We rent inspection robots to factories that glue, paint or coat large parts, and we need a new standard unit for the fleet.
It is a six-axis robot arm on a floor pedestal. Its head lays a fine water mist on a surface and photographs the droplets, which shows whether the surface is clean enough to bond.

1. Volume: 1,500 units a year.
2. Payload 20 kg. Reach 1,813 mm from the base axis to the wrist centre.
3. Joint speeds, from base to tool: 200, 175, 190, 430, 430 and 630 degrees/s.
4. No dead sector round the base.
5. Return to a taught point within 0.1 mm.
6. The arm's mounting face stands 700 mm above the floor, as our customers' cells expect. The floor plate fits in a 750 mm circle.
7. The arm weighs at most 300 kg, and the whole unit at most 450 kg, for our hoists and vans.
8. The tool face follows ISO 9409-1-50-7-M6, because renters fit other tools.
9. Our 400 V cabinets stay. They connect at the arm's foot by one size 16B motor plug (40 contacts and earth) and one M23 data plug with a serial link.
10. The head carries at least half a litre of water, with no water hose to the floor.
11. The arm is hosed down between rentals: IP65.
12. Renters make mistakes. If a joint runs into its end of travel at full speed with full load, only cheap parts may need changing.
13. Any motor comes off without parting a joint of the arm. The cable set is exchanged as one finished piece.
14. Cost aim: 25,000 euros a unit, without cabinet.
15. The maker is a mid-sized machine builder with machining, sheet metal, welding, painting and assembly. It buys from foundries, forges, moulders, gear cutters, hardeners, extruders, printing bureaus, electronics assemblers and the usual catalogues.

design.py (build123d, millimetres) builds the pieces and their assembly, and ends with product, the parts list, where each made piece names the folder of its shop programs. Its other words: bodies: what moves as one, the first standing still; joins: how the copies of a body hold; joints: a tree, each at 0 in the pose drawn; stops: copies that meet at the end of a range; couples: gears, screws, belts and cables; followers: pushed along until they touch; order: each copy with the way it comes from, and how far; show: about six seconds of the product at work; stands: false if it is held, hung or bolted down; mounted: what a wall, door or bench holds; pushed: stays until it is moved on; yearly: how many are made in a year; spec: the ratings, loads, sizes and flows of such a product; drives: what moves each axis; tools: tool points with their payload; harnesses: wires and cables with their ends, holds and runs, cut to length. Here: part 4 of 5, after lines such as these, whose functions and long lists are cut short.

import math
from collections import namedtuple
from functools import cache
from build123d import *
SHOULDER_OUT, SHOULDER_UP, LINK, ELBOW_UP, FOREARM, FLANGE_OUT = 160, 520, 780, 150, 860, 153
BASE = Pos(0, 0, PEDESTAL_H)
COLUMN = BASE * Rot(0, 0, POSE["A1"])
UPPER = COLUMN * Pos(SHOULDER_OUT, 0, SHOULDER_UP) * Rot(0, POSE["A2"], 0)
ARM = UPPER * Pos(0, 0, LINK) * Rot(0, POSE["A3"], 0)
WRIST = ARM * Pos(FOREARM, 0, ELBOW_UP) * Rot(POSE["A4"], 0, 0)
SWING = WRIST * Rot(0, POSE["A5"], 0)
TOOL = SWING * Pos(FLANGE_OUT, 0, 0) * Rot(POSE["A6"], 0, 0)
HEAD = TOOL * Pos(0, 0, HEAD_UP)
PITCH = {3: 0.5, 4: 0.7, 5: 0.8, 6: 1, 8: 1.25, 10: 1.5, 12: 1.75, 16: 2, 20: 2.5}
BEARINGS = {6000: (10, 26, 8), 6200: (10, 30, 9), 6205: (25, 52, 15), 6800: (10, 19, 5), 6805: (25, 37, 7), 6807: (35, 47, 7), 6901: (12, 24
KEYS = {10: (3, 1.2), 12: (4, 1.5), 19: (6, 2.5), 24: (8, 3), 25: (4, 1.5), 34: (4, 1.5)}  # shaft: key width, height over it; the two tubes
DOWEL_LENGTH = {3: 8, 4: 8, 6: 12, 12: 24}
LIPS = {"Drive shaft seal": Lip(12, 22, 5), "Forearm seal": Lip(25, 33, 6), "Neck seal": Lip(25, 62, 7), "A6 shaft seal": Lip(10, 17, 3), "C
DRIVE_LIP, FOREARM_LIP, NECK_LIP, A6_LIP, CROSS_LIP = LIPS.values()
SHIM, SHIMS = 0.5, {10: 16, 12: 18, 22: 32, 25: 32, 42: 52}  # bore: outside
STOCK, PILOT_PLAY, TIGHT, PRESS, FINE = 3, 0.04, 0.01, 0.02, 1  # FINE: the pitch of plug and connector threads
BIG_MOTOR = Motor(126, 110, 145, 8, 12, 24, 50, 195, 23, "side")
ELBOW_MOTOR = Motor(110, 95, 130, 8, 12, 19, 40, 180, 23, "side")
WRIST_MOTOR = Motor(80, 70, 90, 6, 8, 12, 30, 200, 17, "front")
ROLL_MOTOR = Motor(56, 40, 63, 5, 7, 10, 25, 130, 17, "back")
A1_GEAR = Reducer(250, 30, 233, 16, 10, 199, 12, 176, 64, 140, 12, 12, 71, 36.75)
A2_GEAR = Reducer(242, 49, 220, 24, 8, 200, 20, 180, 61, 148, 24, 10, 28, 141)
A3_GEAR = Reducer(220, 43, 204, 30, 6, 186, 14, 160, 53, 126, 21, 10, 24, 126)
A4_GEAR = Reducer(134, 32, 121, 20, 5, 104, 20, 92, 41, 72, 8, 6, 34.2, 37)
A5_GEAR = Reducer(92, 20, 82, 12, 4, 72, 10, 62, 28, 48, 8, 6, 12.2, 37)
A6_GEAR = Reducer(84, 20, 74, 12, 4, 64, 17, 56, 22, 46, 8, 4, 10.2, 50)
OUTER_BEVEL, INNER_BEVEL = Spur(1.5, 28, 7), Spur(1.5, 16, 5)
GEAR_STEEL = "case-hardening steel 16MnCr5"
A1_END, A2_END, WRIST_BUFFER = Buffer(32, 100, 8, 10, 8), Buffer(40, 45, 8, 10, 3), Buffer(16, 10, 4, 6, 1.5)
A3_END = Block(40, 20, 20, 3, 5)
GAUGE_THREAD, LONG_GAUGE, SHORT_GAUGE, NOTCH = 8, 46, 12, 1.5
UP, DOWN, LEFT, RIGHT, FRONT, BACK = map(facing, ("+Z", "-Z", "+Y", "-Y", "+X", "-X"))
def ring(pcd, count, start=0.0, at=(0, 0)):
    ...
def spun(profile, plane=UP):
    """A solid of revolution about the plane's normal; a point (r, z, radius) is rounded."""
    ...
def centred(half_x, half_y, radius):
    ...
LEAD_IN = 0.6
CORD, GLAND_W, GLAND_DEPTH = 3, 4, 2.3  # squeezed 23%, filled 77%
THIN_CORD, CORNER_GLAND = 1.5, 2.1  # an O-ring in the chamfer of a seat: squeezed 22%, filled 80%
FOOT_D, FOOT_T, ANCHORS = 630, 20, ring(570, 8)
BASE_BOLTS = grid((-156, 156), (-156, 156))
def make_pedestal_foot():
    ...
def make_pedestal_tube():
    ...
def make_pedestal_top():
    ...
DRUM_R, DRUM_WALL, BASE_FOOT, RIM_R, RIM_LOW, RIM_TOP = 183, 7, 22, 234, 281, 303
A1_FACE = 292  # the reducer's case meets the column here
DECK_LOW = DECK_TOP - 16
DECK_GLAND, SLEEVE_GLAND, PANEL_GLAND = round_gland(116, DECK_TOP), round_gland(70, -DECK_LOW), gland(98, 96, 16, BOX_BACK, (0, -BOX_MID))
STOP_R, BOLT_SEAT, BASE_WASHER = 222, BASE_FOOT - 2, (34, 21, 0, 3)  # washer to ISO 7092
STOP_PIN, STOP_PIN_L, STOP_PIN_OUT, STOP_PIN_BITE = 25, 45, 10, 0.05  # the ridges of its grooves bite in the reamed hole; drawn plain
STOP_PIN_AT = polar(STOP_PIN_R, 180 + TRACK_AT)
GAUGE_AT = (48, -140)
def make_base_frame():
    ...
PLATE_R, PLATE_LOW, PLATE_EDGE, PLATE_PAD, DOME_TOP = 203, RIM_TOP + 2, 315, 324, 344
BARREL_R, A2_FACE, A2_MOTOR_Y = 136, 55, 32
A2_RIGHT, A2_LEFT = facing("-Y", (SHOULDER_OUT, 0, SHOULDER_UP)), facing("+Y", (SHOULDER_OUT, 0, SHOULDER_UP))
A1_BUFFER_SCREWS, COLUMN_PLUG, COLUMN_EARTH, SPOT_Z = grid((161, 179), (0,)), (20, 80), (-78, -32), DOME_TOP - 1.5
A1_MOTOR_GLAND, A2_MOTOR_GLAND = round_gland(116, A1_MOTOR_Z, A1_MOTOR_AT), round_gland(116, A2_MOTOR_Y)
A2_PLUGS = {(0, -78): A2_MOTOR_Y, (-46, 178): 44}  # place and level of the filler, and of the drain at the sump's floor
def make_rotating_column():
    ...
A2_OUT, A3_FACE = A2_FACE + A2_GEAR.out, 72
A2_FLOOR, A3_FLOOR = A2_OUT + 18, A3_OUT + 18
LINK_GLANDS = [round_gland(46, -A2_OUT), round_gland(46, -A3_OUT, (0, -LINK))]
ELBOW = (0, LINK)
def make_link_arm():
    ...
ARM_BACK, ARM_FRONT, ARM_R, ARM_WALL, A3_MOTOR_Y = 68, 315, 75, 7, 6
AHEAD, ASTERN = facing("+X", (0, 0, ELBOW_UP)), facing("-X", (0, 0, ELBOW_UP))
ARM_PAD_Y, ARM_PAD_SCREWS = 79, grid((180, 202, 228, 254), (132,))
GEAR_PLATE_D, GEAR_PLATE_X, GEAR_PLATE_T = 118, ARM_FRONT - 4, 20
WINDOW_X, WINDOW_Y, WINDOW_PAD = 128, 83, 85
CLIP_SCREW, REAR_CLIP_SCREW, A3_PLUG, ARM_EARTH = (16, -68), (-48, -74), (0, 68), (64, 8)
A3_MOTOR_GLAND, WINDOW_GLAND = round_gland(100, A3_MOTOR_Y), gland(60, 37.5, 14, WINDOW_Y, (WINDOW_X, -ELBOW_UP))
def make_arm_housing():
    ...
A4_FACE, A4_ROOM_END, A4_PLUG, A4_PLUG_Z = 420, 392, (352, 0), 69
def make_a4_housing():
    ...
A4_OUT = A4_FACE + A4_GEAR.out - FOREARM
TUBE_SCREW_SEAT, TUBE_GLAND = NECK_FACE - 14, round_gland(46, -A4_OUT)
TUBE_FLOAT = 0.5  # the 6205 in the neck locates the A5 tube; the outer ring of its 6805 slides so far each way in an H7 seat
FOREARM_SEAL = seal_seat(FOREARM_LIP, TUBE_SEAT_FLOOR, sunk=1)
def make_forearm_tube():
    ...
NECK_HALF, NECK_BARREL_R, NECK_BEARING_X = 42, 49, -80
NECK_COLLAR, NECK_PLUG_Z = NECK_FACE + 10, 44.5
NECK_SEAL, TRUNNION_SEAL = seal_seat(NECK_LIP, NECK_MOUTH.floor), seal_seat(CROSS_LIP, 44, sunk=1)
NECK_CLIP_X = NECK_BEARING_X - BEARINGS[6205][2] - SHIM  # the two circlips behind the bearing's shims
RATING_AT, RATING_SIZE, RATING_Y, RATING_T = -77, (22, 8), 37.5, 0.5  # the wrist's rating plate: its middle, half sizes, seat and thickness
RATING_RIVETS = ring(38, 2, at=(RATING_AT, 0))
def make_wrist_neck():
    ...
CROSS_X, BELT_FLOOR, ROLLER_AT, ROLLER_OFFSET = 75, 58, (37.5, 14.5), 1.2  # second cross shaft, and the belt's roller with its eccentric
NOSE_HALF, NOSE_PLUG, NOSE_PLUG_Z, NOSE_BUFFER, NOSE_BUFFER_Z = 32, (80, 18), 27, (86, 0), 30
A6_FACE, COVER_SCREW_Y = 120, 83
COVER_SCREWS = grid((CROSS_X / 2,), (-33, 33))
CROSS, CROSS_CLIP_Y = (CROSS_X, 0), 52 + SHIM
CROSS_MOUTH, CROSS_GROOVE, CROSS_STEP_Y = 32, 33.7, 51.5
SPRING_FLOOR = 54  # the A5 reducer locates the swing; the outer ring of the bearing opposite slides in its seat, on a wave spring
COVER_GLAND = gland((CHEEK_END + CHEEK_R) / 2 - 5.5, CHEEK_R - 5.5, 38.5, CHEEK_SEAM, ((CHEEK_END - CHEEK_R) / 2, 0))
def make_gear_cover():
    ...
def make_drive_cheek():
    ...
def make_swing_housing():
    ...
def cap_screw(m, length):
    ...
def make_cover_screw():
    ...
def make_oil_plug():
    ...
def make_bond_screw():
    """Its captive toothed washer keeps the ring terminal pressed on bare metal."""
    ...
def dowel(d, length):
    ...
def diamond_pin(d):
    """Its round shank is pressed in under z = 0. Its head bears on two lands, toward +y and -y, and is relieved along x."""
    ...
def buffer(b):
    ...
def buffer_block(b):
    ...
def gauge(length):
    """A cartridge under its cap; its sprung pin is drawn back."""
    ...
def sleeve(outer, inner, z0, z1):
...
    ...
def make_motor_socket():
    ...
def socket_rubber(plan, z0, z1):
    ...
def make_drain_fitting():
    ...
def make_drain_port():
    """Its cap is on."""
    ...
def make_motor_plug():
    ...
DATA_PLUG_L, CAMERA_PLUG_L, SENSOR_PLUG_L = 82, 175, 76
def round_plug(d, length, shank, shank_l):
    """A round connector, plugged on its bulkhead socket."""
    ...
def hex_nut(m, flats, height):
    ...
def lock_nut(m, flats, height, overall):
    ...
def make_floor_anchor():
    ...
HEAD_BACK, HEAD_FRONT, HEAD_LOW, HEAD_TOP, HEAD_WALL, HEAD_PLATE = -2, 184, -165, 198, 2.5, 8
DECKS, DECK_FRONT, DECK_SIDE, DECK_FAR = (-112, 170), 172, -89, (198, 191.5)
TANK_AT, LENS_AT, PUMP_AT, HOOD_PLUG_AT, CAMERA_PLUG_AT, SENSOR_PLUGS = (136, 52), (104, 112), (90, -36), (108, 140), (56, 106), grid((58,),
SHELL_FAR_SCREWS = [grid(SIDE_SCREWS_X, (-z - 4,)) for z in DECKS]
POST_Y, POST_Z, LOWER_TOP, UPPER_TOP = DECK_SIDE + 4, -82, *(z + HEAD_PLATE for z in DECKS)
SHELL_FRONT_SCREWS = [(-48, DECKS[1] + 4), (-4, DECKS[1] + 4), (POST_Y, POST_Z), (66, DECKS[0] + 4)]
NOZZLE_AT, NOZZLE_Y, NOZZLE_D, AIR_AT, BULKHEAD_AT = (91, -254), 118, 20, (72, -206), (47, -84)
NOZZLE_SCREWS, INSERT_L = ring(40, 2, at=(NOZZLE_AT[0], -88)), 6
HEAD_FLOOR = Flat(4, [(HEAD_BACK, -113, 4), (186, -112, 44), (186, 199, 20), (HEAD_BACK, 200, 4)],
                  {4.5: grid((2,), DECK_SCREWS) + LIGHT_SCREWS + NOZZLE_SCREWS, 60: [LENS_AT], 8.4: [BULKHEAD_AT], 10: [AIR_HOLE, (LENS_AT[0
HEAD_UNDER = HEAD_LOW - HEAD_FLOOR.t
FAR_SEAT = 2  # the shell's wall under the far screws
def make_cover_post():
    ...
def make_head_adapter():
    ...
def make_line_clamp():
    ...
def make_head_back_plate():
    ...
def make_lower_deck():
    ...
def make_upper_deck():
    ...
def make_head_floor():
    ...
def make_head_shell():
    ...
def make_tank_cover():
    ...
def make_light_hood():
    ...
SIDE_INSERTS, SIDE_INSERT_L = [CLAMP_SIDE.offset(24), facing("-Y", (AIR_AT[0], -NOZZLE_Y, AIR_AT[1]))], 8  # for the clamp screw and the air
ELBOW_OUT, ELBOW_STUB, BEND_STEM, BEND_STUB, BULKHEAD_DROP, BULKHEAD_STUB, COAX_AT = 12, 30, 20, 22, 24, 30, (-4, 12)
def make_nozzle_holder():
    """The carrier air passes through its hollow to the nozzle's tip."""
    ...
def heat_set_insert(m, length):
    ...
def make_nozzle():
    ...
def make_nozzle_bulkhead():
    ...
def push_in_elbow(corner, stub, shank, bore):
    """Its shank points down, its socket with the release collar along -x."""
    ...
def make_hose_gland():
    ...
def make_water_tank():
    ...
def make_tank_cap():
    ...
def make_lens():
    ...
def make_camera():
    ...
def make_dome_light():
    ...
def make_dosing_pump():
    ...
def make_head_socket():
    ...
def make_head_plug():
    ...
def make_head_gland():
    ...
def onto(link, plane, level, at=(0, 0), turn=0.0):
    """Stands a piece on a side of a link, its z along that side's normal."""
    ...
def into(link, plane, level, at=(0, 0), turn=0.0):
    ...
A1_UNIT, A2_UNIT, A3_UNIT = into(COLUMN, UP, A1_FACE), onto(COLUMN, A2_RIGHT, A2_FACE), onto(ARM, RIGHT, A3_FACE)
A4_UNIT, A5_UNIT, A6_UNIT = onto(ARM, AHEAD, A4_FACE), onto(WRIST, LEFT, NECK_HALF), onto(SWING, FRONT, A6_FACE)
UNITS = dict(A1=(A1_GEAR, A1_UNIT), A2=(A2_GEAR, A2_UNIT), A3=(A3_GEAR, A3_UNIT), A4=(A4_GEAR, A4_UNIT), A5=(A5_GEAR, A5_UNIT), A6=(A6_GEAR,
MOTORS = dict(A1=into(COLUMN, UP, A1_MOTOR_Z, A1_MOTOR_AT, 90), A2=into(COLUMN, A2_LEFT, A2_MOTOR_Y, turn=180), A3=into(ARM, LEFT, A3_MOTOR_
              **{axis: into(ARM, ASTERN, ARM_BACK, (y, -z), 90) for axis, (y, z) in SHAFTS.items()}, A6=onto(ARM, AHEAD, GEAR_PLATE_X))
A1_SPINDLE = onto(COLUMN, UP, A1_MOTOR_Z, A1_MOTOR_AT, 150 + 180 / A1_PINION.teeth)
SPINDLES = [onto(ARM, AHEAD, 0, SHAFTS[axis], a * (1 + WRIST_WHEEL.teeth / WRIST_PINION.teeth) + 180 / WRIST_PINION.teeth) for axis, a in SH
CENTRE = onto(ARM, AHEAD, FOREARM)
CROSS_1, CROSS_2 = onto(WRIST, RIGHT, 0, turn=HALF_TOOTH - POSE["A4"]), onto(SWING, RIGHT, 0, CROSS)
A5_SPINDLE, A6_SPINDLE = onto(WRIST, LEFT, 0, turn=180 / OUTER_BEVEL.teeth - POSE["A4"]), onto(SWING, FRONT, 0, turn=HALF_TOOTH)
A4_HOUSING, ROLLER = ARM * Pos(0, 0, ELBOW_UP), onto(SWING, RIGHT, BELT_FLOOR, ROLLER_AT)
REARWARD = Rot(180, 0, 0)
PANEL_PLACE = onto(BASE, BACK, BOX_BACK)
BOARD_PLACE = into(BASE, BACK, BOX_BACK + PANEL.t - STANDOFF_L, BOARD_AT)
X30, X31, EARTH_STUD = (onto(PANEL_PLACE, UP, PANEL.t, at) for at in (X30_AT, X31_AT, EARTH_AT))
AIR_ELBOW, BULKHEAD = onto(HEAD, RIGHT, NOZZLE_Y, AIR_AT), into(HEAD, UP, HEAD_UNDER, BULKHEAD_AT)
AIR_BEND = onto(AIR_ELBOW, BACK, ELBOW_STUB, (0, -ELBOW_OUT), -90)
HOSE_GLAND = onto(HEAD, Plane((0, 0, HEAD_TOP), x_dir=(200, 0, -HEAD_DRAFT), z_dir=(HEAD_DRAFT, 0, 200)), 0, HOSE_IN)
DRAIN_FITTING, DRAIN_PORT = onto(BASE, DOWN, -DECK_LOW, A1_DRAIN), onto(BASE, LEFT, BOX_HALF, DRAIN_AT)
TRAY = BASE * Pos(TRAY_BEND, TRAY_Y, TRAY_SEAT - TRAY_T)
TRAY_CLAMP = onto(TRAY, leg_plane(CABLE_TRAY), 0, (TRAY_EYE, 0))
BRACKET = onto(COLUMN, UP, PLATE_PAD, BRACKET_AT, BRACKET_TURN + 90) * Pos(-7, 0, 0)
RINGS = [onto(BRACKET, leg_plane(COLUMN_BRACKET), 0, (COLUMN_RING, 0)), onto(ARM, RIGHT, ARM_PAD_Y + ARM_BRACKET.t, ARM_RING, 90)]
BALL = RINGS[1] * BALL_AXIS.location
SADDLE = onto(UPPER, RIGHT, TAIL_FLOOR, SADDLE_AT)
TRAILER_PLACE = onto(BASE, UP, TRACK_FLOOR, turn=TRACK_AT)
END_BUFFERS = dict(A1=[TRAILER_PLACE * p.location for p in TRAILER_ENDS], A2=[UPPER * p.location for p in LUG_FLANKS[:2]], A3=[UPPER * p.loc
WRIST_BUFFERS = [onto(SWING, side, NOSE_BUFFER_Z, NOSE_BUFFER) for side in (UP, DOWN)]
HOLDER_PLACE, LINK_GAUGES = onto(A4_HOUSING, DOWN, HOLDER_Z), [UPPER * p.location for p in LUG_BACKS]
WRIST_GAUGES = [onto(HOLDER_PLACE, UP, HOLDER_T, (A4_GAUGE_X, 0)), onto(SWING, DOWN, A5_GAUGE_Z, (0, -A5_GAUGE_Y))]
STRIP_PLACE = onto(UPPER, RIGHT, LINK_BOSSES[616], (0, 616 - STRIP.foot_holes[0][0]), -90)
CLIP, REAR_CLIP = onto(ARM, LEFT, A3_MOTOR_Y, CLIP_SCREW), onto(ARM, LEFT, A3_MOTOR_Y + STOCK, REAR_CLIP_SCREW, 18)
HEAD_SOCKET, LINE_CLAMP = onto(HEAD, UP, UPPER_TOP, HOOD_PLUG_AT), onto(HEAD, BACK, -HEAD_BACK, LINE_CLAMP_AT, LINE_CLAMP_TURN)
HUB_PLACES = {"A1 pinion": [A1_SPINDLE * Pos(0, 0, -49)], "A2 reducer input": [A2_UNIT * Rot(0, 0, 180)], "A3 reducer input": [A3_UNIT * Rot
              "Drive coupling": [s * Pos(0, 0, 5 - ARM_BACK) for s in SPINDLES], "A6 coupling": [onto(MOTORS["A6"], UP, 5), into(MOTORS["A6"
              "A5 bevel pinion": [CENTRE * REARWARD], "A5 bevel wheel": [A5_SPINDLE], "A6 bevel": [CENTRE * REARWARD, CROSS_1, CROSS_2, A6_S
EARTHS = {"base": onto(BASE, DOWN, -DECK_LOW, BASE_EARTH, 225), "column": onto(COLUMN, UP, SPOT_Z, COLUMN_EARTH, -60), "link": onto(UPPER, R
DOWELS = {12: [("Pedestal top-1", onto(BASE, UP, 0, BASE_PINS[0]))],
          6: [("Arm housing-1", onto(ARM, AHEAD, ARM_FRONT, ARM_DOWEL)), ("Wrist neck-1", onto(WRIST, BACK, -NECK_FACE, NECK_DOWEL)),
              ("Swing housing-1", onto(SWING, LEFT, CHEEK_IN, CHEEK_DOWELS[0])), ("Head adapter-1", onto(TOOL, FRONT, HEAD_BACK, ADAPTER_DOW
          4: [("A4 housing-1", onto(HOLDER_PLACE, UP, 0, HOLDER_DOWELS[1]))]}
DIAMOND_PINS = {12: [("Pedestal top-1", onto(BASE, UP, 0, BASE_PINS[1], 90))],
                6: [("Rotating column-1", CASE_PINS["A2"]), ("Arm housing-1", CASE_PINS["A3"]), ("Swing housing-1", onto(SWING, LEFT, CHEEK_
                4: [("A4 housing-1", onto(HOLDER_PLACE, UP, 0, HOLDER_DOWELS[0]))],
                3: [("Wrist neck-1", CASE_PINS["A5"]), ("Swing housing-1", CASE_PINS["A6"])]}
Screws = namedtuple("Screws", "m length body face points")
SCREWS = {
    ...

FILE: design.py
    **{f"{deck} side screw": Screws(4, 12, "head", onto(HEAD, LEFT, far + FAR_SEAT), points) for deck, far, points in zip(("Lower", "Upper"), DECK_FAR, SHELL_FAR_SCREWS)},
    "Shell front screw": Screws(4, 12, "head", onto(HEAD, FRONT, DECK_FRONT + HEAD_WALL), SHELL_FRONT_SCREWS),
}
# A1 to A3 run in oil, the three gear rooms of the wrist in fluid grease; each room has a filler and a drain
OIL_PLUGS = [onto(COLUMN, UP, SPOT_Z, COLUMN_PLUG), *(onto(COLUMN, A2_LEFT, y, at) for at, y in A2_PLUGS.items()), onto(UPPER, RIGHT, A2_FLOOR - 6),
             onto(UPPER, RIGHT, A3_FLOOR - 6, ELBOW), onto(ARM, LEFT, A3_MOTOR_Y, A3_PLUG), *(onto(A4_HOUSING, side, A4_PLUG_Z, A4_PLUG) for side in (UP, DOWN)),
             *(onto(WRIST, side, NECK_PLUG_Z) for side in (UP, DOWN)), onto(SWING, UP, NOSE_PLUG_Z, NOSE_PLUG), into(SWING, UP, -NOSE_PLUG_Z, NOSE_PLUG)]
Seal = namedtuple("Seal", "bore cord body place gland", defaults=[None])


def face_seal(body, link, plane, f):
    return Seal(ring_bore(f), CORD, body, onto(link, plane, f.floor + CORD / 2, ((f.x0 + f.x1) / 2, (f.y0 + f.y1) / 2)), None if math.isclose(f.x1 - f.x0, 2 * f.radius) else f)


CASE_ON = dict(A1="column", A2="column", A3="arm", A4="arm", A5="forearm", A6="swing")
SEALS = {
    **{axis: Seal(g.spigot + 3, 2, CASE_ON[axis], unit * Pos(0, 0, 0.8)) if g.spigot > 100 else Seal(g.spigot, THIN_CORD, CASE_ON[axis], unit * Pos(0, 0, -THIN_CORD / 2)) for axis, (g, unit) in UNITS.items()},
    "Deck": face_seal("base", BASE, UP, DECK_GLAND), "Sleeve": face_seal("base", BASE, DOWN, SLEEVE_GLAND), "Panel": face_seal("base", BASE, BACK, PANEL_GLAND),
    "A1 motor": face_seal("column", COLUMN, UP, A1_MOTOR_GLAND), "A2 motor": face_seal("column", COLUMN, A2_LEFT, A2_MOTOR_GLAND),
    "Shoulder": face_seal("link", UPPER, LEFT, LINK_GLANDS[0]), "Elbow": face_seal("link", UPPER, LEFT, LINK_GLANDS[1]),
    "A3 motor": face_seal("arm", ARM, LEFT, A3_MOTOR_GLAND), "Window": face_seal("arm", ARM, LEFT, WINDOW_GLAND), "A6 motor": face_seal("arm", MOTORS["A6"], DOWN, A6_MOTOR_GLAND),
    "Gear plate": Seal(PLATE_GROOVE[0], 2, "arm", MOTORS["A6"] * Pos(0, 0, sum(PLATE_GROOVE[1:]) / 2)),
    "Spacer": Seal(27.5, THIN_CORD, "swing", CROSS_2 * Pos(0, 0, SPACER_Y + sum(SPACER_GROOVE[1:]) / 2)),
    "Forearm": face_seal("forearm", WRIST, BACK, TUBE_GLAND), "Cover": face_seal("swing", SWING, RIGHT, COVER_GLAND)}


def seal(name):
    s = SEALS[name]
    return s.place * (laid_ring(s.gland) if s.gland else o_ring(s.bore, s.cord))


def hubs_with(m):
    """The hubs that a set screw of this thread holds: copy, sizes and place."""
    return [(f"{name}-{k}", h, place) for name, h in HUBS.items() if h.m == m for k, place in enumerate(HUB_PLACES[name], 1)]


def set_screws(m):
    return [onto(place, BACK, h.bore / 2 + SET_SCREWS[m] - TIGHT / 2, (0, -h.z)) * set_screw(m) for _, h, place in hubs_with(m)]


def screws(name):
    s = SCREWS[name]
    return [s.face * Pos(x, y) * cap_screw(s.m, s.length) for x, y in s.points]


def dowels(d):
    return [place * Pos(0, 0, -DOWEL_LENGTH[d] / 2) * dowel(d, DOWEL_LENGTH[d]) for _, place in DOWELS[d]]


def diamond_pins(d):
    return [place * diamond_pin(d) for _, place in DIAMOND_PINS[d]]


def bearing_pair(axis):
    g, unit = UNITS[axis]
    return [unit * Pos(0, 0, z) * reducer_bearing(g) for z in main_bearings(g)[2]]


def keys(place, s):
    return [place * Pos(key_floor(s.d), 0, z) * key(KEYS[s.d][0]) for z in s.keys]


def shaft_circlips(place, s):
    return [p * shaft_circlip(s.d) for p in along(place, *(z - SHAFT_CLIPS[s.d].thickness for z in s.behind), *s.before)]


def along(place, *levels):
    return [place * Pos(0, 0, z) for z in levels]


BEARING_PLACES = {
    6901: [p for s in SPINDLES for p in along(s, *(GEAR_PLATE_X + z for z in SHAFT_BEARINGS))], 6805: along(CENTRE, A4_OUT + TUBE_FLOAT), 6205: along(CENTRE, NECK_BEARING_X - 15),
    6800: along(CENTRE, A5_TUBE.start, A5_TUBE.end - 5), 6000: along(CROSS_1, 24, 44), 6807: along(CROSS_1, 45), 6200: along(CROSS_2, 24, 43)}
LIP_PLACES = {
    "Drive shaft seal": [onto(s, UP, GEAR_PLATE_X) for s in SPINDLES], "Forearm seal": [into(CENTRE, UP, -FOREARM_SEAL.floor)], "Neck seal": [onto(CENTRE, UP, -NECK_SEAL.top)],
    "A6 shaft seal": [into(CENTRE, UP, A5_TUBE.start + BEARINGS[6800][2] + A6_LIP.width), onto(CENTRE, UP, A5_TUBE.end - BEARINGS[6800][2] - A6_LIP.width)],
    "Cross shaft seal": [into(CROSS_1, UP, TRUNNION_SEAL.floor + CROSS_LIP.width), into(CROSS_2, UP, SPACER_Y + SPACER_L)]}
SHIM_PLACES = {10: [onto(place, UP, A6_BEVEL.end - SHIM) for place in HUB_PLACES["A6 bevel"]], 12: along(A5_SPINDLE, A5_BEVEL.end - SHIM), 22: along(CROSS_2, CROSS_CLIP_Y - SHIM),
               25: along(CENTRE, *A5_SHIMMED), 42: along(CENTRE, NECK_CLIP_X)}


def lip_seals(name):
    return [place * lip_seal(LIPS[name]) for place in LIP_PLACES[name]]


def shims(bore):
    return [place * shim(bore) for place in SHIM_PLACES[bore]]

def input_key(name):
    bore = HUBS[name].bore
    return HUB_PLACES[name][-1] * Pos(key_floor(bore), 0, BEVELS[name].key) * key(KEYS[bore][0])


if __name__ == "__main__":
    assembly = Compound(children=[
        Pos(0, 0, 0) * make_pedestal_foot(),  # Pedestal foot-1
        Pos(0, 0, 0) * make_pedestal_tube(),  # Pedestal tube-1
        BASE * make_pedestal_top(),  # Pedestal top-1
        *[Pos(x, y, FOOT_T) * make_floor_anchor() for x, y in ANCHORS],  # Floor anchor
        BASE * make_base_frame(),  # Base frame-1
        *[onto(BASE, UP, BOLT_SEAT, at) * sleeve(*BASE_WASHER) for at in BASE_BOLTS],  # Base washer
        TRAILER_PLACE * make_trailing_stop(),  # Trailing stop-1
        *[place * buffer(A1_END) for place in END_BUFFERS["A1"]],  # A1 end buffer
        *[place * buffer(A2_END) for place in END_BUFFERS["A2"]],  # A2 end buffer
        *[place * buffer_block(A3_END) for place in END_BUFFERS["A3"]],  # A3 end buffer
        DRAIN_FITTING * make_drain_fitting(),  # Drain fitting-1
        DRAIN_PORT * make_drain_port(),  # Drain port-1
        into(DRAIN_PORT, UP, -DRUM_WALL) * hex_nut(14, 17, 4),  # Drain nut-1
        onto(BASE, UP, DECK_LOW) * make_cable_sleeve(),  # Cable sleeve-1
        PANEL_PLACE * make_connector_panel(),  # Connector panel-1
        BOARD_PLACE * make_resolver_board(),  # Resolver board-1
        *[into(PANEL_PLACE, UP, PANEL.t, at) * sleeve(4.2, 3, 0, STANDOFF_L) for at in STANDOFFS],  # Standoff
        X30 * make_motor_socket(),  # Motor socket-1
        X30 * socket_rubber(X30_FOOT, 0, X30_GASKET),  # Socket gasket-1
        X30 * socket_rubber(centred(*X30_BODY, 6), X30_SEAL, X30_RIM),  # Hood seal-1
        *[into(X30, UP, -PANEL.t, at) * lock_nut(4, 7, 3.2, 5) for at in X30_HOLES],  # Housing nut
        X30 * make_motor_plug(),  # Motor plug-1
        X31 * round_plug(26, DATA_PLUG_L, 20, 14),  # Data plug-1
        into(X31, UP, -PANEL.t) * hex_nut(20, 24, 4),  # Socket nut-1
        TRAY * make_cable_tray(),  # Cable tray-1
        TRAY_CLAMP * make_tray_clamp(),  # Tray clamp-1
        *[into(TRAY_CLAMP, UP, -TRAY_T, at) * make_clinch_nut() for at in TRAY_CLAMP_SCREWS],  # Tray nut
        onto(PANEL_PLACE, UP, EARTH_STUD_OUT, EARTH_AT) * spun(bush(6, 0, -EARTH_STUD_L, 0, LEAD_IN)),  # Earth stud-1
        *[place * hex_nut(6, 10, EARTH_NUT) for z in (0, EARTH_NUT) for place in (into(EARTH_STUD, UP, -PANEL.t - z), onto(EARTH_STUD, UP, z))],  # Earth nut
        COLUMN * make_rotating_column(),  # Rotating column-1
        into(BASE, UP, A1_FACE) * reducer_carrier(A1_GEAR),  # A1 reducer carrier-1
        into(COLUMN, UP, A1_FACE, turn=150) * make_a1_centre_gear(),  # A1 reducer input-1
        HUB_PLACES["A1 pinion"][0] * make_a1_pinion(),  # A1 pinion-1
        onto(COLUMN, UP, 326) * sleeve(85, 64.9, 0, 10),  # Sleeve seal-1
        onto(COLUMN, UP, DOME_TOP + 8) * make_column_clamp(),  # Column clamp-1
        onto(COLUMN, UP, PLATE_PAD) * make_a1_buffer(),  # A1 buffer-1
        onto(COLUMN, UP, PLATE_LOW - STOP_PIN_OUT, STOP_PIN_AT) * dowel(STOP_PIN + STOP_PIN_BITE, STOP_PIN_L),  # Stop pin-1
        onto(COLUMN, UP, PLATE_PAD, GAUGE_AT, 45) * make_zero_gauge(),  # Zero gauge-1
        BRACKET * make_column_bracket(),  # Column bracket-1
        RINGS[0] * make_conduit_ring(),  # Conduit ring-1
        RINGS[1] * make_ball_holder(),  # Ball holder-1
        BALL * make_ball_band(),  # Ball band-1
        UPPER * make_link_arm(),  # Link arm-1
        onto(UPPER, RIGHT, A2_FACE) * reducer_carrier(A2_GEAR),  # A2 reducer carrier-1
        HUB_PLACES["A2 reducer input"][0] * input_gear(A2_GEAR, BIG_MOTOR, A2_FACE + A2_MOTOR_Y, HUBS["A2 reducer input"]),  # A2 reducer input-1
        SADDLE * make_saddle(),  # Saddle-1
        *[place * gauge(LONG_GAUGE) for place in LINK_GAUGES],  # Link gauge
        STRIP_PLACE * make_hose_strip(),  # Hose strip-1
        ARM * make_arm_housing(),  # Arm housing-1
        onto(UPPER, RIGHT, A3_FACE, ELBOW) * reducer_carrier(A3_GEAR),  # A3 reducer carrier-1
        HUB_PLACES["A3 reducer input"][0] * input_gear(A3_GEAR, ELBOW_MOTOR, A3_FACE + A3_MOTOR_Y, HUBS["A3 reducer input"]),  # A3 reducer input-1
        onto(ARM, RIGHT, ARM_PAD_Y) * make_arm_bracket(),  # Arm bracket-1
        onto(ARM, LEFT, WINDOW_Y) * make_window_cover(),  # Window cover-1
        onto(ARM, LEFT, WINDOW_Y, GROMMET_AT) * make_grommet(),  # Grommet-1
        CLIP * make_cable_clip(),  # Cable clip-1
        REAR_CLIP * make_cable_clip(),  # Cable clip-2
        MOTORS["A1"] * motor_stator(BIG_MOTOR),  # A1 motor stator-1
        MOTORS["A1"] * motor_brake(BIG_MOTOR),  # A1 motor brake-1
        MOTORS["A1"] * motor_resolver(BIG_MOTOR),  # A1 motor resolver-1
        MOTORS["A2"] * motor_stator(BIG_MOTOR),  # A2 motor stator-1
        MOTORS["A2"] * motor_brake(BIG_MOTOR),  # A2 motor brake-1
        MOTORS["A2"] * motor_resolver(BIG_MOTOR),  # A2 motor resolver-1
        MOTORS["A3"] * motor_stator(ELBOW_MOTOR),  # A3 motor stator-1
        MOTORS["A3"] * motor_brake(ELBOW_MOTOR),  # A3 motor brake-1
        MOTORS["A3"] * motor_resolver(ELBOW_MOTOR),  # A3 motor resolver-1
        MOTORS["A4"] * motor_stator(WRIST_MOTOR),  # A4 motor stator-1
        MOTORS["A4"] * motor_brake(WRIST_MOTOR),  # A4 motor brake-1
        MOTORS["A4"] * motor_resolver(WRIST_MOTOR),  # A4 motor resolver-1
        MOTORS["A5"] * motor_stator(WRIST_MOTOR),  # A5 motor stator-1
        MOTORS["A5"] * motor_brake(WRIST_MOTOR),  # A5 motor brake-1
        MOTORS["A5"] * motor_resolver(WRIST_MOTOR),  # A5 motor resolver-1
        MOTORS["A6"] * motor_stator(ROLL_MOTOR),  # A6 motor stator-1
        MOTORS["A6"] * motor_brake(ROLL_MOTOR),  # A6 motor brake-1
        MOTORS["A6"] * motor_resolver(ROLL_MOTOR),  # A6 motor resolver-1
        A1_SPINDLE * REARWARD * motor_rotor(BIG_MOTOR),  # A1 motor rotor-1
        MOTORS["A2"] * motor_rotor(BIG_MOTOR),  # A2 motor rotor-1
        MOTORS["A3"] * motor_rotor(ELBOW_MOTOR),  # A3 motor rotor-1
        SPINDLES[0] * Pos(0, 0, -ARM_BACK) * motor_rotor(WRIST_MOTOR),  # A4 motor rotor-1
        SPINDLES[1] * Pos(0, 0, -ARM_BACK) * motor_rotor(WRIST_MOTOR),  # A5 motor rotor-1
        MOTORS["A6"] * motor_rotor(ROLL_MOTOR),  # A6 motor rotor-1
        MOTORS["A6"] * make_gear_plate(),  # Gear plate-1
        *[place * make_drive_coupling() for place in HUB_PLACES["Drive coupling"]],  # Drive coupling
        *[s * make_drive_shaft() for s in SPINDLES],  # Drive shaft
        *[place * Pos(0, 0, BEARINGS[6901][2]) * make_shaft_spacer() for place in BEARING_PLACES[6901][::2]],  # Shaft spacer
        *[s * Pos(0, 0, GEAR_PLATE_X + SHAFT_CLIP_Z) * circlip(24, 25.2, 1.2) for s in SPINDLES],  # Circlip 24
        *[c for s in SPINDLES for c in shaft_circlips(s, DRIVE_SHAFT)],  # Shaft circlip 12
        *shaft_circlips(CENTRE, A5_TUBE),  # Shaft circlip 25
        *[c for p, s in ((CENTRE, A6_SHAFT), (CROSS_1, CROSS_SHAFT), (CROSS_2, CROSS_SHAFT)) for c in shaft_circlips(p, s)],  # Shaft circlip 10
        SPINDLES[0] * Pos(0, 0, DRIVE_SHAFT.before[0]) * REARWARD * make_wrist_pinion(),  # Wrist pinion-1
        SPINDLES[1] * Pos(0, 0, DRIVE_SHAFT.behind[0]) * make_wrist_pinion(),  # Wrist pinion-2
        *[place * make_a6_coupling() for place in HUB_PLACES["A6 coupling"]],  # A6 coupling
        HUB_PLACES["A6 coupling"][0] * make_spider(),  # Coupling spider-1
        A4_HOUSING * make_a4_housing(),  # A4 housing-1
        HOLDER_PLACE * make_gauge_holder(),  # Gauge holder-1
        *[place * gauge(SHORT_GAUGE) for place in WRIST_GAUGES],  # Wrist gauge
        onto(WRIST, FRONT, A4_FACE - FOREARM) * reducer_carrier(A4_GEAR),  # A4 reducer carrier-1
        A4_UNIT * make_a4_input(),  # A4 reducer input-1
        onto(ARM, AHEAD, A4_WHEEL_X) * make_a4_wheel(),  # A4 wheel-1
        onto(ARM, AHEAD, A5_WHEEL_X) * make_a5_wheel(),  # A5 wheel-1
        WRIST * make_forearm_tube(),  # Forearm tube-1
        WRIST * make_wrist_neck(),  # Wrist neck-1
        onto(WRIST, RIGHT, RATING_Y, (RATING_AT, 0)) * make_rating_plate(),  # Rating plate-1
        *[onto(WRIST, RIGHT, RATING_Y + RATING_T, at) * make_drive_rivet() for at in RATING_RIVETS],  # Drive rivet
        CENTRE * make_a5_tube(),  # A5 tube-1
        CENTRE * make_a6_shaft(),  # A6 shaft-1
        CENTRE * Pos(0, 0, NECK_CLIP_X - 2) * circlip(52, 55, 2),  # Circlip 52-1
        CENTRE * REARWARD * mitre_gear("A5 bevel pinion"),  # A5 bevel pinion-1
        A5_SPINDLE * mitre_gear("A5 bevel wheel"),  # A5 bevel wheel-1
        *[place * mitre_gear("A6 bevel") for place in HUB_PLACES["A6 bevel"]],  # A6 bevel
        *[p * make_cross_shaft() for p in (CROSS_1, CROSS_2)],  # Cross shaft
        onto(CROSS_1, UP, PULLEY_Y) * make_pulley(),  # Belt pulley-1
        into(CROSS_2, UP, PULLEY_Y + PULLEY_W) * make_pulley(),  # Belt pulley-2
        onto(SWING, RIGHT, PULLEY_Y + (PULLEY_W - BELT_W) / 2) * make_belt(),  # Toothed belt-1
        ROLLER * make_roller_hub(),  # Roller hub-1
        ROLLER * make_roller(),  # Belt roller-1
        CROSS_2 * Pos(0, 0, SPACER_Y) * make_bearing_spacer(),  # Bearing spacer-1
        CROSS_2 * Pos(0, 0, CROSS_CLIP_Y) * circlip(CROSS_MOUTH, CROSS_GROOVE, 1.2),  # Circlip 32-1
        *[k for p, s in ((SPINDLES[0], DRIVE_SHAFT), (SPINDLES[1], DRIVE_SHAFT), (CENTRE, A5_TUBE)) for k in keys(p, s)],  # Key 4
        *[k for p, s in ((CENTRE, A6_SHAFT), (CROSS_1, CROSS_SHAFT), (CROSS_2, CROSS_SHAFT)) for k in keys(p, s)],  # Key 3
        input_key("A5 bevel wheel"),  # Key 4-7
        input_key("A6 bevel"),  # Key 3-7
        *lip_seals("Drive shaft seal"),  # Drive shaft seal
        *lip_seals("Forearm seal"),  # Forearm seal
        *lip_seals("Neck seal"),  # Neck seal
        *lip_seals("A6 shaft seal"),  # A6 shaft seal
        *lip_seals("Cross shaft seal"),  # Cross shaft seal
        *shims(10),  # Shim 10
        *shims(12),  # Shim 12
        *shims(22),  # Shim 22
        *shims(25),  # Shim 25
        *shims(42),  # Shim 42
        into(CROSS_1, UP, SPRING_FLOOR) * make_wave_spring(),  # Wave spring-1
        *[place * inner_ring(6000) for place in BEARING_PLACES[6000]],  # Bearing 6000 inner
        *[place * outer_ring(6000) for place in BEARING_PLACES[6000]],  # Bearing 6000 outer
        *[place * inner_ring(6200) for place in BEARING_PLACES[6200]],  # Bearing 6200 inner
        *[place * outer_ring(6200) for place in BEARING_PLACES[6200]],  # Bearing 6200 outer
        *[place * inner_ring(6205) for place in BEARING_PLACES[6205]],  # Bearing 6205 inner
        *[place * outer_ring(6205) for place in BEARING_PLACES[6205]],  # Bearing 6205 outer
        *[place * inner_ring(6800) for place in BEARING_PLACES[6800]],  # Bearing 6800 inner
        *[place * outer_ring(6800) for place in BEARING_PLACES[6800]],  # Bearing 6800 outer
        *[place * inner_ring(6805) for place in BEARING_PLACES[6805]],  # Bearing 6805 inner
        *[place * outer_ring(6805) for place in BEARING_PLACES[6805]],  # Bearing 6805 outer
        *[place * inner_ring(6807) for place in BEARING_PLACES[6807]],  # Bearing 6807 inner
        *[place * outer_ring(6807) for place in BEARING_PLACES[6807]],  # Bearing 6807 outer
        *[place * inner_ring(6901) for place in BEARING_PLACES[6901]],  # Bearing 6901 inner
        *[place * outer_ring(6901) for place in BEARING_PLACES[6901]],  # Bearing 6901 outer
        onto(SWING, LEFT, NECK_HALF) * reducer_carrier(A5_GEAR),  # A5 reducer carrier-1
        A5_SPINDLE * Pos(0, 0, NECK_HALF) * wrist_input(A5_GEAR, "A5 bevel wheel", -NECK_HALF),  # A5 reducer input-1
        SWING * make_swing_housing(),  # Swing housing-1
        *[place * buffer(WRIST_BUFFER) for place in WRIST_BUFFERS],  # Wrist buffer
        SWING * make_drive_cheek(),  # Drive cheek-1
        SWING * make_gear_cover(),  # Gear cover-1
        *[onto(SWING, RIGHT, COVER_SCREW_Y, at) * make_cover_screw() for at in COVER_SCREWS],  # Cover screw
        onto(TOOL, FRONT, A6_FACE - FLANGE_OUT) * reducer_carrier(A6_GEAR),  # A6 reducer carrier-1
        A6_SPINDLE * Pos(0, 0, A6_FACE) * wrist_input(A6_GEAR, "A6 bevel", CROSS_X - A6_FACE),  # A6 reducer input-1
        onto(TOOL, FRONT, 0) * make_tool_flange(),  # Tool flange-1
        A1_UNIT * reducer_case(A1_GEAR),  # A1 reducer case-1
        A1_UNIT * reducer_seal(A1_GEAR),  # A1 reducer seal-1
        *bearing_pair("A1"),  # A1 reducer bearing
        A2_UNIT * reducer_case(A2_GEAR),  # A2 reducer case-1
        A2_UNIT * reducer_seal(A2_GEAR),  # A2 reducer seal-1
        *bearing_pair("A2"),  # A2 reducer bearing
        A3_UNIT * reducer_case(A3_GEAR),  # A3 reducer case-1
        A3_UNIT * reducer_seal(A3_GEAR),  # A3 reducer seal-1
        *bearing_pair("A3"),  # A3 reducer bearing
        A4_UNIT * reducer_case(A4_GEAR),  # A4 reducer case-1
        A4_UNIT * reducer_seal(A4_GEAR),  # A4 reducer seal-1
        *bearing_pair("A4"),  # A4 reducer bearing
        A5_UNIT * reducer_case(A5_GEAR),  # A5 reducer case-1
        A5_UNIT * reducer_seal(A5_GEAR),  # A5 reducer seal-1
        *bearing_pair("A5"),  # A5 reducer bearing
        A6_UNIT * reducer_case(A6_GEAR),  # A6 reducer case-1
        A6_UNIT * reducer_seal(A6_GEAR),  # A6 reducer seal-1
        *bearing_pair("A6"),  # A6 reducer bearing
        seal("A1"),  # A1 O-ring-1
        seal("A2"),  # A2 O-ring-1
        seal("A3"),  # A3 O-ring-1
        seal("A4"),  # A4 O-ring-1
        seal("A5"),  # A5 O-ring-1
        seal("A6"),  # A6 O-ring-1
        seal("Deck"),  # Deck O-ring-1
        seal("Sleeve"),  # Sleeve O-ring-1
        seal("Panel"),  # Panel O-ring-1
        seal("A1 motor"),  # A1 motor O-ring-1
        seal("A2 motor"),  # A2 motor O-ring-1
        seal("Shoulder"),  # Shoulder O-ring-1
        seal("Elbow"),  # Elbow O-ring-1
        seal("A3 motor"),  # A3 motor O-ring-1
        seal("Window"),  # Window O-ring-1
        seal("A6 motor"),  # A6 motor O-ring-1
        seal("Gear plate"),  # Gear plate O-ring-1
        seal("Forearm"),  # Forearm O-ring-1
        seal("Cover"),  # Cover O-ring-1
        seal("Spacer"),  # Spacer O-ring-1
        *set_screws(3),  # Set screw M3
        *set_screws(4),  # Set screw M4
        *set_screws(6),  # Set screw M6
        *[place * make_oil_plug() for place in OIL_PLUGS],  # Oil plug
        *dowels(4),  # Dowel 4
        *dowels(6),  # Dowel 6
        *dowels(12),  # Dowel 12
        *diamond_pins(3),  # Diamond pin 3
        *diamond_pins(4),  # Diamond pin 4
        *diamond_pins(6),  # Diamond pin 6
        *diamond_pins(12),  # Diamond pin 12
        onto(TOOL, FRONT, -6, TOOL_DOWEL) * dowel(6, 10),  # Tool dowel-1
        onto(TOOL, FRONT, 0) * make_head_adapter(),  # Head adapter-1
        LINE_CLAMP * make_line_clamp(),  # Line clamp-1
        onto(HEAD, FRONT, HEAD_BACK) * make_head_back_plate(),  # Head back plate-1
        onto(HEAD, UP, DECKS[0]) * make_lower_deck(),  # Lower deck-1
        onto(HEAD, UP, DECKS[1]) * make_upper_deck(),  # Upper deck-1
        onto(HEAD, RIGHT, -POST_Y - HEAD_PLATE / 2) * make_cover_post(),  # Cover post-1
        onto(HEAD, UP, HEAD_UNDER) * make_head_floor(),  # Head floor-1
        HEAD * make_head_shell(),  # Head shell-1
        HEAD * make_tank_cover(),  # Tank cover-1
        HEAD * make_light_hood(),  # Light hood-1
        HEAD * make_nozzle_holder(),  # Nozzle holder-1
        onto(HEAD, RIGHT, NOZZLE_Y, NOZZLE_AT) * make_nozzle(),  # Nozzle-1
        BULKHEAD * make_nozzle_bulkhead(),  # Nozzle bulkhead-1
        AIR_ELBOW * push_in_elbow(ELBOW_OUT, ELBOW_STUB, 6, 6 - PRESS),  # Air elbow-1
        AIR_BEND * push_in_elbow(BEND_STEM, BEND_STUB, 12, 2.5),  # Air bend-1
        HOSE_GLAND * make_hose_gland(),  # Hose gland-1
        *[place * hex_nut(8, 10, 2.5) for place in (into(BULKHEAD, UP, -HEAD_FLOOR.t), into(HOSE_GLAND, UP, -HEAD_WALL))],  # Bulkhead nut
        *[onto(HEAD, UP, HEAD_UNDER, at) * heat_set_insert(4, INSERT_L) for at in NOZZLE_SCREWS],  # Holder insert
        *[onto(HEAD, seat, 0) * heat_set_insert(6, SIDE_INSERT_L) for seat in SIDE_INSERTS],  # Side insert
        onto(HEAD, UP, HEAD_UNDER, LENS_AT) * make_dome_light(),  # Dome light-1
        onto(HEAD, UP, LOWER_TOP, LENS_AT) * make_lens(),  # Lens-1
        onto(HEAD, UP, LOWER_TOP + 140, LENS_AT) * make_camera(),  # Camera-1

        onto(HEAD, UP, LOWER_TOP, PUMP_AT) * make_dosing_pump(),  # Dosing pump-1
        onto(HEAD, UP, LOWER_TOP, TANK_AT) * make_water_tank(),  # Water tank-1
        onto(HEAD, UP, HEAD_TOP, TANK_AT) * make_tank_cap(),  # Tank cap-1
        HEAD_SOCKET * make_head_socket(),  # Head socket-1
        HEAD_SOCKET * Pos(0, 0, 52) * make_head_plug(),  # Head plug-1
        HEAD_SOCKET * Pos(0, 0, 122) * make_head_gland(),  # Head gland-1
        onto(HEAD, UP, UPPER_TOP, CAMERA_PLUG_AT) * round_plug(19, CAMERA_PLUG_L, 12, HEAD_PLATE),  # Camera plug-1
        *[onto(HEAD, UP, UPPER_TOP, at) * round_plug(15, SENSOR_PLUG_L, 12, HEAD_PLATE) for at in SENSOR_PLUGS],  # Sensor plug
        *screws("A1 case screw"),  # A1 case screw
        *screws("A2 case screw"),  # A2 case screw
        *screws("A3 case screw"),  # A3 case screw
        *screws("A4 case screw"),  # A4 case screw
        *screws("A5 case screw"),  # A5 case screw
        *screws("A6 case screw"),  # A6 case screw
        *screws("Base bolt"),  # Base bolt
        *screws("A1 carrier screw"),  # A1 carrier screw
        *screws("Sleeve screw"),  # Sleeve screw
        *screws("Panel screw"),  # Panel screw
        *screws("Tray screw"),  # Tray screw
        *screws("Tray clamp screw"),  # Tray clamp screw
        EARTHS["base"] * make_bond_screw(),  # Base earth screw-1
        EARTHS["column"] * make_bond_screw(),  # Column earth screw-1
        EARTHS["link"] * make_bond_screw(),  # Link earth screw-1
        EARTHS["arm"] * make_bond_screw(),  # Arm earth screw-1
        *screws("Socket screw"),  # Socket screw
        *screws("Board screw"),  # Board screw
        *screws("A1 motor screw"),  # A1 motor screw
        *screws("A2 motor screw"),  # A2 motor screw
        *screws("Column bracket screw"),  # Column bracket screw
        *screws("Column ring screw"),  # Column ring screw
        *screws("Column clamp screw"),  # Column clamp screw
        *screws("Gauge screw"),  # Gauge screw
        *screws("A1 buffer screw"),  # A1 buffer screw
        *screws("A2 carrier screw"),  # A2 carrier screw
        *screws("A3 carrier screw"),  # A3 carrier screw
        *screws("Saddle screw"),  # Saddle screw
        *screws("Strip screw"),  # Strip screw
        *screws("Front buffer screw"),  # Front buffer screw
        *screws("Rear buffer screw"),  # Rear buffer screw
        *screws("A3 motor screw"),  # A3 motor screw
        *screws("A4 motor screw"),  # A4 motor screw
        *screws("A5 motor screw"),  # A5 motor screw
        *screws("A6 motor screw"),  # A6 motor screw
        *screws("Gear plate screw"),  # Gear plate screw
        *screws("Wrist screw"),  # Wrist screw
        *screws("Arm bracket screw"),  # Arm bracket screw
        *screws("Arm ring screw"),  # Arm ring screw
        *screws("Window screw"),  # Window screw
        *screws("Clip screw"),  # Clip screw
        *screws("Rear clip screw"),  # Rear clip screw
        *screws("Holder screw"),  # Holder screw
        *screws("A4 carrier screw"),  # A4 carrier screw
        *screws("Neck screw"),  # Neck screw
        *screws("A5 carrier screw"),  # A5 carrier screw
        *screws("Cheek screw"),  # Cheek screw
        *screws("Roller screw"),  # Roller screw
        *screws("A6 carrier screw"),  # A6 carrier screw
        *screws("Tool screw"),  # Tool screw
        *screws("Adapter screw"),  # Adapter screw
        *screws("Line clamp screw"),  # Line clamp screw
        *screws("Deck screw"),  # Deck screw
        *screws("Post screw"),  # Post screw
        *screws("Floor screw"),  # Floor screw
        *screws("Floor drain screw"),  # Floor drain screw
        *screws("Hood screw"),  # Hood screw
        *screws("Nozzle holder screw"),  # Nozzle holder screw
        *screws("Nozzle screw"),  # Nozzle screw
        *screws("Light screw"),  # Light screw
        *screws("Lens screw"),  # Lens screw
        *screws("Head socket screw"),  # Head socket screw
        *screws("Shell side screw"),  # Shell side screw
        *screws("Lower side screw"),  # Lower side screw
        *screws("Upper side screw"),  # Upper side screw
        *screws("Shell front screw"),  # Shell front screw
    ])


# ---- The product
def spot(place, x=0, y=0, z=0):
    return [round(v, 3) for v in (place * Pos(x, y, z)).position]


def way(place, x=0, y=0, z=1):
    return [round(v, 6) for v in ((place * Pos(x, y, z)).position - place.position).normalized()]


def copies(*names):
    """"Key" gives Key-1 and "Key-2" itself; a set of screws gives all of its copies."""
    return [c for n in names for c in ([n] if n.rpartition("-")[2].isdigit() else [f"{n}-{k + 1}" for k in range(len(SCREWS[n].points) if n in SCREWS else 1)])]


def several(name, *numbers):
    return [f"{name}-{k}" for k in numbers]


def made(material, finish, *names):
    return {n: {"folder": n.lower().replace(" ", "_"), "material": material, "finish": finish} for n in names}


def bought(name, finish, material, grams, threads=()):
    return {"bought": name, "finish": finish, "material": material, "grams": grams, **({"threads": threads} if threads else {})}


def threads(d, z0, z1, points=((0, 0),), male=False, pitch=None):
    return [{"male": male, "d": d, "pitch": pitch or PITCH[d], "from": [x, y, z0], "to": [x, y, z1]} for x, y in points]


def hub_threads(name):
    h = HUBS.get(name)
    return [{"male": False, "d": h.m, "pitch": PITCH[h.m], "from": [-h.outer / 2, 0, h.z], "to": [-h.bore / 2, 0, h.z]}] if h else []


ORANGE, BLACK, GREY, STEEL, CAST_PU = "#ff7f0e paint", "black paint", "#5f5a56 paint", "steel", "#f07814 plastic"
MOTOR_DATA = {  # name and grams
    "A1": ("AC servomotor 126 mm 400 V 2.8 kW 9 Nm with brake and resolver", 11000), "A2": ("AC servomotor 126 mm 400 V 3.3 kW 12 Nm with brake and resolver", 12000),
    "A3": ("AC servomotor 110 mm 400 V 1.8 kW 6 Nm with brake and resolver", 7500), "A4": ("AC servomotor 80 mm 400 V 0.8 kW 2.4 Nm with brake and resolver", 3800),
    "A5": ("AC servomotor 80 mm 400 V 0.7 kW 2.1 Nm with brake and resolver", 3800), "A6": ("AC servomotor 56 mm 400 V 0.4 kW 0.9 Nm with brake and resolver", 1500)}
REDUCER_DATA = {
    "A1": ("hollow cycloidal reducer 980 Nm 36.75:1", 19500), "A2": ("cycloidal reducer 1600 Nm 141:1", 21000), "A3": ("cycloidal reducer 800 Nm 126:1", 13000),
    "A4": ("hollow cycloidal reducer 130 Nm 37:1", 4000), "A5": ("cycloidal reducer 80 Nm 37:1", 1400), "A6": ("strain wave reducer 35 Nm 50:1", 1000)}
CARRIER_ON = dict(A1="base", A2="link", A3="link", A4="forearm", A5="swing", A6="head")
JAW_COUPLING = "backlash-free jaw coupling 25 mm 5 Nm, bores 10 with keyway"
MOTOR_SOCKET = "heavy-duty bulkhead socket size 16B, 40-pole + PE 500 V 16 A, with flange gasket and profile seal"
BALL_HOLDER = "split conduit holder NW23 with lockable ball and clamp band"
INPUT_GRAMS = dict(A1=2900, A2=650, A3=450, A4=290, A5=45, A6=35)
SCREW_FINISH = dict.fromkeys(("case", "carrier", "Wrist", "Neck", "Cheek"), ORANGE) | dict.fromkeys(("motor", "side", "front"), "blackened steel")


def drive_pieces(axis):
    (motor, motor_g), (gear, gear_g), g = MOTOR_DATA[axis], REDUCER_DATA[axis], UNITS[axis][0]
    holes = [] if g is A4_GEAR else threads(g.out_screw, g.out, g.out - 2.5 * g.out_screw, ring(g.out_pcd, g.out_count, 22.5 * (g is A6_GEAR)))
    return {
        **{f"{axis} motor {part}": bought(f"{motor}, for {4110 if axis < 'A4' else 5450} rpm, with a sign for its exchange", finish, STEEL, round(share * motor_g))
           for part, finish, share in (("stator", BLACK, 0.55), ("rotor", STEEL, 0.23), ("brake", BLACK, 0.14), ("resolver", BLACK, 0.08))},
        f"{axis} reducer case": bought(gear, ORANGE, STEEL, round(0.37 * gear_g)), f"{axis} reducer carrier": bought(gear, STEEL, STEEL, round(0.55 * gear_g), holes),
        f"{axis} reducer input": bought(gear, STEEL, STEEL, INPUT_GRAMS[axis], hub_threads(f"{axis} reducer input")),
        f"{axis} reducer bearing": bought(gear, STEEL, STEEL, round(0.007 * reducer_bearing(g).volume)),
        f"{axis} reducer seal": bought(gear, "black rubber", "rubber FKM", math.ceil(0.002 * reducer_seal(g).volume))}


PIECES = {
    **made("mild steel S235", GREY, "Pedestal foot", "Pedestal tube"), **made("mild steel S235", STEEL, "Pedestal top"),
    **made("ductile iron", BLACK, "Base frame"), **made("ductile iron", ORANGE, "Rotating column", "Link arm"),
    **made("aluminium A356", ORANGE, "Arm housing", "A4 housing", "Forearm tube", "Wrist neck", "Swing housing", "Drive cheek", "Gear cover"),  # heat-treated to T6 at the foundry
    **made(GEAR_STEEL, STEEL, *GEARS), **made("steel C45", STEEL, "Drive shaft", "A5 tube", "A6 shaft", "Cross shaft", "Bearing spacer", "Shaft spacer", *COUPLINGS),
    **made("alloy steel 42CrMo4", "blackened steel", "Tool flange"), **made("steel C45", "blackened steel", "Cable sleeve", "A1 buffer", "Trailing stop"),
    **made("aluminium 6061-T6", "aluminium", "Gear plate", "Head adapter", "Head back plate", "Lower deck", "Upper deck", "Cover post", "Head floor"),
    **made("mild steel S235", BLACK, "Connector panel"), **made("mild steel S235", "zinc steel", "Cable tray", "Column bracket", "Arm bracket"),
    **made("aluminium 5052-H32", ORANGE, "Window cover"), **made("mild steel S235", ORANGE, "Gauge holder"), **made("spring steel", "white paint", "Hose strip"), **made("FR4", "green", "Resolver board"),
    **made("PP", "#2e2e30 plastic", "Head shell", "Tank cover", "Light hood"), **made("PA12", "#f6f0de plastic", "Nozzle holder"),
    **{name: piece for axis in UNITS for name, piece in drive_pieces(axis).items()},
    **{f"{name} O-ring": bought(f"O-ring {s.bore}x{s.cord}, laid in an oblong groove", "black rubber", "rubber NBR", round(s.bore / 37, 1)) if s.gland
       else {"bought": f"ORING {s.bore}x{s.cord}", "material": "rubber NBR"} for name, s in SEALS.items()},
    **{f"Set screw M{m}": {"bought": f"ISO4026 M{m}x{length}"} for m, length in SET_SCREWS.items()},
    **{f"Bearing {n} {part}": {"bought": f"BEARING {n}"} if n != 6807 else bought("ball bearing 6807-2RS", STEEL, STEEL, 14) for n in BEARINGS for part in ("inner", "outer")},
    **{name: {"bought": f"ISO4762 M{s.m}x{s.length}", "finish": SCREW_FINISH.get(name.split()[-2], "zinc steel")} for name, s in SCREWS.items()},
    **{f"Circlip {d}": bought(f"circlip DIN 472 {d}", "blackened steel", "spring steel", round(d ** 3 / 25000, 1)) | {"flexible": True} for d in (24, CROSS_MOUTH, 52)},
    **{f"Shaft circlip {d}": bought(f"circlip DIN 471 {d}", "blackened steel", "spring steel", round(d ** 2 / 300, 1)) | {"flexible": True} for d in SHAFT_CLIPS},
    **{f"Key {w}": bought(f"parallel key DIN 6885 A {w}x{w}x{length}", STEEL, STEEL, round(0.007 * w * w * length, 1)) for w, length in KEY_LENGTH.items()},
    **{name: bought(f"hardened mitre gear m{g.module} z{g.teeth} bore {HUBS[name].bore}", STEEL, STEEL, grams, hub_threads(name))
       for name, g, grams in (("A5 bevel pinion", OUTER_BEVEL, 110), ("A5 bevel wheel", OUTER_BEVEL, 90), ("A6 bevel", INNER_BEVEL, 24))},
    **{f"Dowel {d}": {"bought": f"ISO2338 {d}x{DOWEL_LENGTH[d]}"} for d in DOWELS},
    **{f"Diamond pin {d}": bought(f"hardened diamond locating pin {d}x{DOWEL_LENGTH[d]}, shank u6, head {d - PILOT_PLAY:g}", STEEL, STEEL, round(0.00785 * diamond_pin(d).volume, 1)) for d in DIAMOND_PINS},
    **{name: bought(f"radial shaft seal {s.d}x{s.outer}x{s.width}", "black rubber", "rubber FKM", round(0.003 * lip_seal(s).volume, 1)) for name, s in LIPS.items()},
    **{f"Shim {bore}": bought(f"shim ring {bore}x{d}x{SHIM}, from a set", STEEL, "spring steel", round(0.008 * shim(bore).volume, 1)) for bore, d in SHIMS.items()},
    "Wave spring": bought("wave spring washer for a 47 mm bearing, 4 waves, 0.5 thick, 3 free, 80 N at 2", STEEL, "spring steel", 1.5) | {"flexible": True},
    **{f"{body.title()} earth screw": bought("socket head screw M5x8 with captive toothed lock washer", "zinc steel", STEEL, 3, threads(5, 0, -7, male=True)) for body in EARTHS},
    **{name: bought(f"polyurethane buffer {b.d}x{b.high} with M{b.stud} stud, 60 Shore D", colour, "TPU", grams, threads(b.stud, 0, -b.stud_l, male=True))
       for name, b, colour, grams in (("A1 end buffer", A1_END, CAST_PU, 110), ("A2 end buffer", A2_END, CAST_PU, 88), ("Wrist buffer", WRIST_BUFFER, "black rubber", 5))},
    "A3 end buffer": bought(f"polyurethane buffer block {A3_END.long}x{A3_END.wide}x{A3_END.high} on a steel plate, 60 Shore D", CAST_PU, "TPU", 28),
    **{name: bought(f"mastering gauge cartridge M{GAUGE_THREAD}x{FINE}x{length}", "zinc steel", STEEL, grams, threads(GAUGE_THREAD, 0, -length, male=True, pitch=FINE))
       for name, length, grams in (("Link gauge", LONG_GAUGE, 19), ("Wrist gauge", SHORT_GAUGE, 10))},
    "Stop pin": bought(f"grooved pin ISO 8740 {STOP_PIN}x{STOP_PIN_L}", STEEL, STEEL, 170), "Base washer": bought("hardened washer ISO 7092 20", "zinc steel", STEEL, 13),
    "A6 coupling": bought(JAW_COUPLING, "aluminium", "aluminium", 17, hub_threads("A6 coupling")), "Coupling spider": bought(JAW_COUPLING, "red plastic", "TPU", 3),
    "Belt pulley": bought(f"toothed pulley 3GT z{PULLEY_TEETH}, bore {CROSS_SHAFT.d} with keyway", "aluminium", "aluminium", 29), "Toothed belt": bought("toothed belt 276-3GT-9", "black rubber", "rubber CR", 6),
    **{name: bought(f"tension roller {ROLLER_D}x10 with sealed ball bearing and eccentric hub", STEEL, STEEL, 8) for name in ("Roller hub", "Belt roller")},
    "Drain fitting": bought("hose fitting M10x1 for 8 mm, with captive NBR seal", "nickel", "brass", 16, threads(10, 0, -8, male=True, pitch=FINE)),
    "Drain port": bought("bulkhead hose fitting M14x1 for 8 mm, with sealing cap", "nickel", "brass", 40, threads(14, 0, -18, male=True, pitch=FINE)),
    "Drain nut": bought("lock nut M14x1", "nickel", "brass", 3, threads(14, 0, 4, pitch=FINE)),
    "Cover screw": {"bought": "ISO10642 M8x25", "finish": ORANGE}, "Tool dowel": {"bought": "ISO2338 6x10"}, "Standoff": {"bought": f"STANDOFF M3x{STANDOFF_L}"},
    "Tray nut": {"bought": "CLINCH M5"}, "Housing nut": {"bought": "ISO10511 M4"}, "Holder insert": {"bought": f"INSERT M4x{INSERT_L}"}, "Side insert": {"bought": f"INSERT M6x{SIDE_INSERT_L}"},
    "Earth stud": {"bought": f"ROD M6x{EARTH_STUD_L}"}, "Earth nut": bought("nut M6 with captive toothed lock washer", "zinc steel", STEEL, 2.5, threads(6, 0, EARTH_NUT)),
    "Floor anchor": bought("bonded floor anchor M16 with nut and washer", "zinc steel", STEEL, 125),
    "Oil plug": bought("screw plug M10x1 with captive NBR seal", ORANGE, STEEL, 7, threads(10, 0, -8, male=True, pitch=FINE)),
    "Sleeve seal": bought("radial shaft seal 65x85x10", "black rubber", "rubber FKM", 40),
    "Motor socket": bought(MOTOR_SOCKET, "#e6e0d4 paint", "aluminium", 330), **{name: bought(MOTOR_SOCKET, "black rubber", "rubber NBR", 3) for name in ("Socket gasket", "Hood seal")},
    "Motor plug": bought("heavy-duty angled hood plug size 16B with push-button lock, 40-pole + PE 500 V 16 A", "#e6e0d4 paint", "aluminium", 600),
    "Data plug": bought("M23 data connector with bulkhead socket", "nickel", "brass", 160, threads(20, 0, -14, male=True, pitch=1.5)),
    "Socket nut": bought("lock nut M20x1.5", "nickel", "brass", 6, threads(20, 0, 4, pitch=1.5)),
    "Tray clamp": bought("split flanged strain relief clamp 16", "black plastic", "PA6", 14), "Column clamp": bought("split flanged cable clamp 16", "black plastic", "PA6", 60),
    "Cable clip": bought("cable clip 9", "black plastic", "PA6", 5), "Line clamp": bought("split strain relief block for four cables", "black plastic", "PA6", 38),
    "Saddle": bought("split reducing conduit saddle NW29 to NW23", "black plastic", "PA6", 24),
    "Ball holder": bought(BALL_HOLDER, "black plastic", "PA6", 105, threads(5, 0, 14, RING_SCREWS)), "Ball band": bought(BALL_HOLDER, "stainless steel", STEEL, 8),
    "Conduit ring": bought("split conduit holder NW29", "black plastic", "PA6", 90, threads(5, 0, 14, RING_SCREWS)),
    "Grommet": bought("split rubber grommet 32", "black rubber", "rubber NBR", 8),
    "Rating plate": bought("blank rating plate 44x16, black anodised", BLACK, "aluminium", 0.9), "Drive rivet": bought("round head grooved pin ISO 8746 2x4", "nickel", STEEL, 0.2),
    "Zero gauge": bought("mastering gauge cartridge", "zinc steel", STEEL, 90),
    "Nozzle": bought("ultrasonic atomising nozzle 120 kHz with side tip and built-in generator, 48 V 5 W", "stainless steel", STEEL, 300), "Dome light": bought("LED dome light 48 V 30 W", "aluminium", "aluminium", 700, threads(4, 0, -9, ring(100, 2))),
    "Nozzle bulkhead": bought("angled coaxial bulkhead connector", "nickel", "brass", 22, threads(8, 0, -8, male=True, pitch=0.5)),
    "Air elbow": bought("push-in elbow M6 for 6 mm", "white plastic", "POM", 6, threads(6, 0, -6, male=True)), "Air bend": bought("plug-in elbow, stem 6, for 4 mm hose", "black plastic", "POM", 6),
    "Hose gland": bought("gland M8x0.5 for 4 mm hose", "nickel", "brass", 9, threads(8, 0, -6, male=True, pitch=0.5)),
    "Bulkhead nut": bought("panel nut M8x0.5", "nickel", "brass", 0.8, threads(8, 0, 2.5, pitch=0.5)),
    "Lens": bought("telecentric lens, 30 mm field", BLACK, "aluminium", 800, threads(25.4, 140, 144, male=True, pitch=0.794)),
    "Camera": bought("2k line camera, GigE with PoE, 5 W", BLACK, "aluminium", 220, threads(25.4, 0, 6, pitch=0.794)),
    "Dosing pump": bought("dosing pump with carrier-air pump, 48 V 10 W", "grey plastic", "PP", 450), "Water tank": bought("water bottle 0.6 l with a square shoulder", "white plastic", "HDPE", 110, threads(42, 302, 322, male=True, pitch=3)),
    "Tank cap": bought("bottle cap with suction tube and vent filter", "black plastic", "PP", 50, threads(42, 0, 20, pitch=3)),
    "Head socket": bought("heavy-duty bulkhead socket size 10B, 10-pole", "#c9c7c2 paint", "aluminium", 180),
    "Head plug": bought("heavy-duty hood plug 10-pole", "#c9c7c2 paint", "aluminium", 220, threads(20, 70, 60, pitch=1.5)),
    "Head gland": bought("cable gland M20", "black plastic", "PA6", 15, threads(20, 0, -8, male=True, pitch=1.5)),
    "Camera plug": bought("push-pull Ethernet connector with bulkhead socket", "nickel", "brass", 110, threads(12, 0, -HEAD_PLATE, male=True, pitch=FINE)),
    "Sensor plug": bought("M12 connector with bulkhead socket", "nickel", "brass", 40, threads(12, 0, -HEAD_PLATE, male=True, pitch=FINE)),
}


def inner(number, *which):
    return several(f"Bearing {number} inner", *which)


def outer(number, *which):
    return several(f"Bearing {number} outer", *which)


def bearing(number, k=1):
    return inner(number, k) + outer(number, k)


BODIES = {
    "base": copies("Pedestal foot", "Base frame"),
    "trailing stop": copies("Trailing stop") + several("A1 end buffer", 1, 2), "belt roller": copies("Belt roller"),
    "column": copies("Rotating column", "Sleeve seal", "Column clamp", "A1 buffer", "Stop pin", "Zero gauge", "Column bracket", "Conduit ring-1") + several("Oil plug", 1, 2, 3),
    "link": copies("Link arm", "Hose strip", "Saddle") + several("A2 end buffer", 1, 2) + several("A3 end buffer", 1, 2) + several("Link gauge", 1, 2) + several("Oil plug", 4, 5),
    "arm": copies("Arm housing", "Arm bracket", "Ball holder", "Ball band", "Window cover", "Grommet", "Cable clip-1", "Cable clip-2", "Gear plate", "A4 housing", "Gauge holder", "Wrist gauge-1")
    + several("Oil plug", 6, 7, 8) + several("Circlip 24", 1, 2) + several("Shaft spacer", 1, 2) + several("Drive shaft seal", 1, 2) + outer(6901, 1, 2, 3, 4),
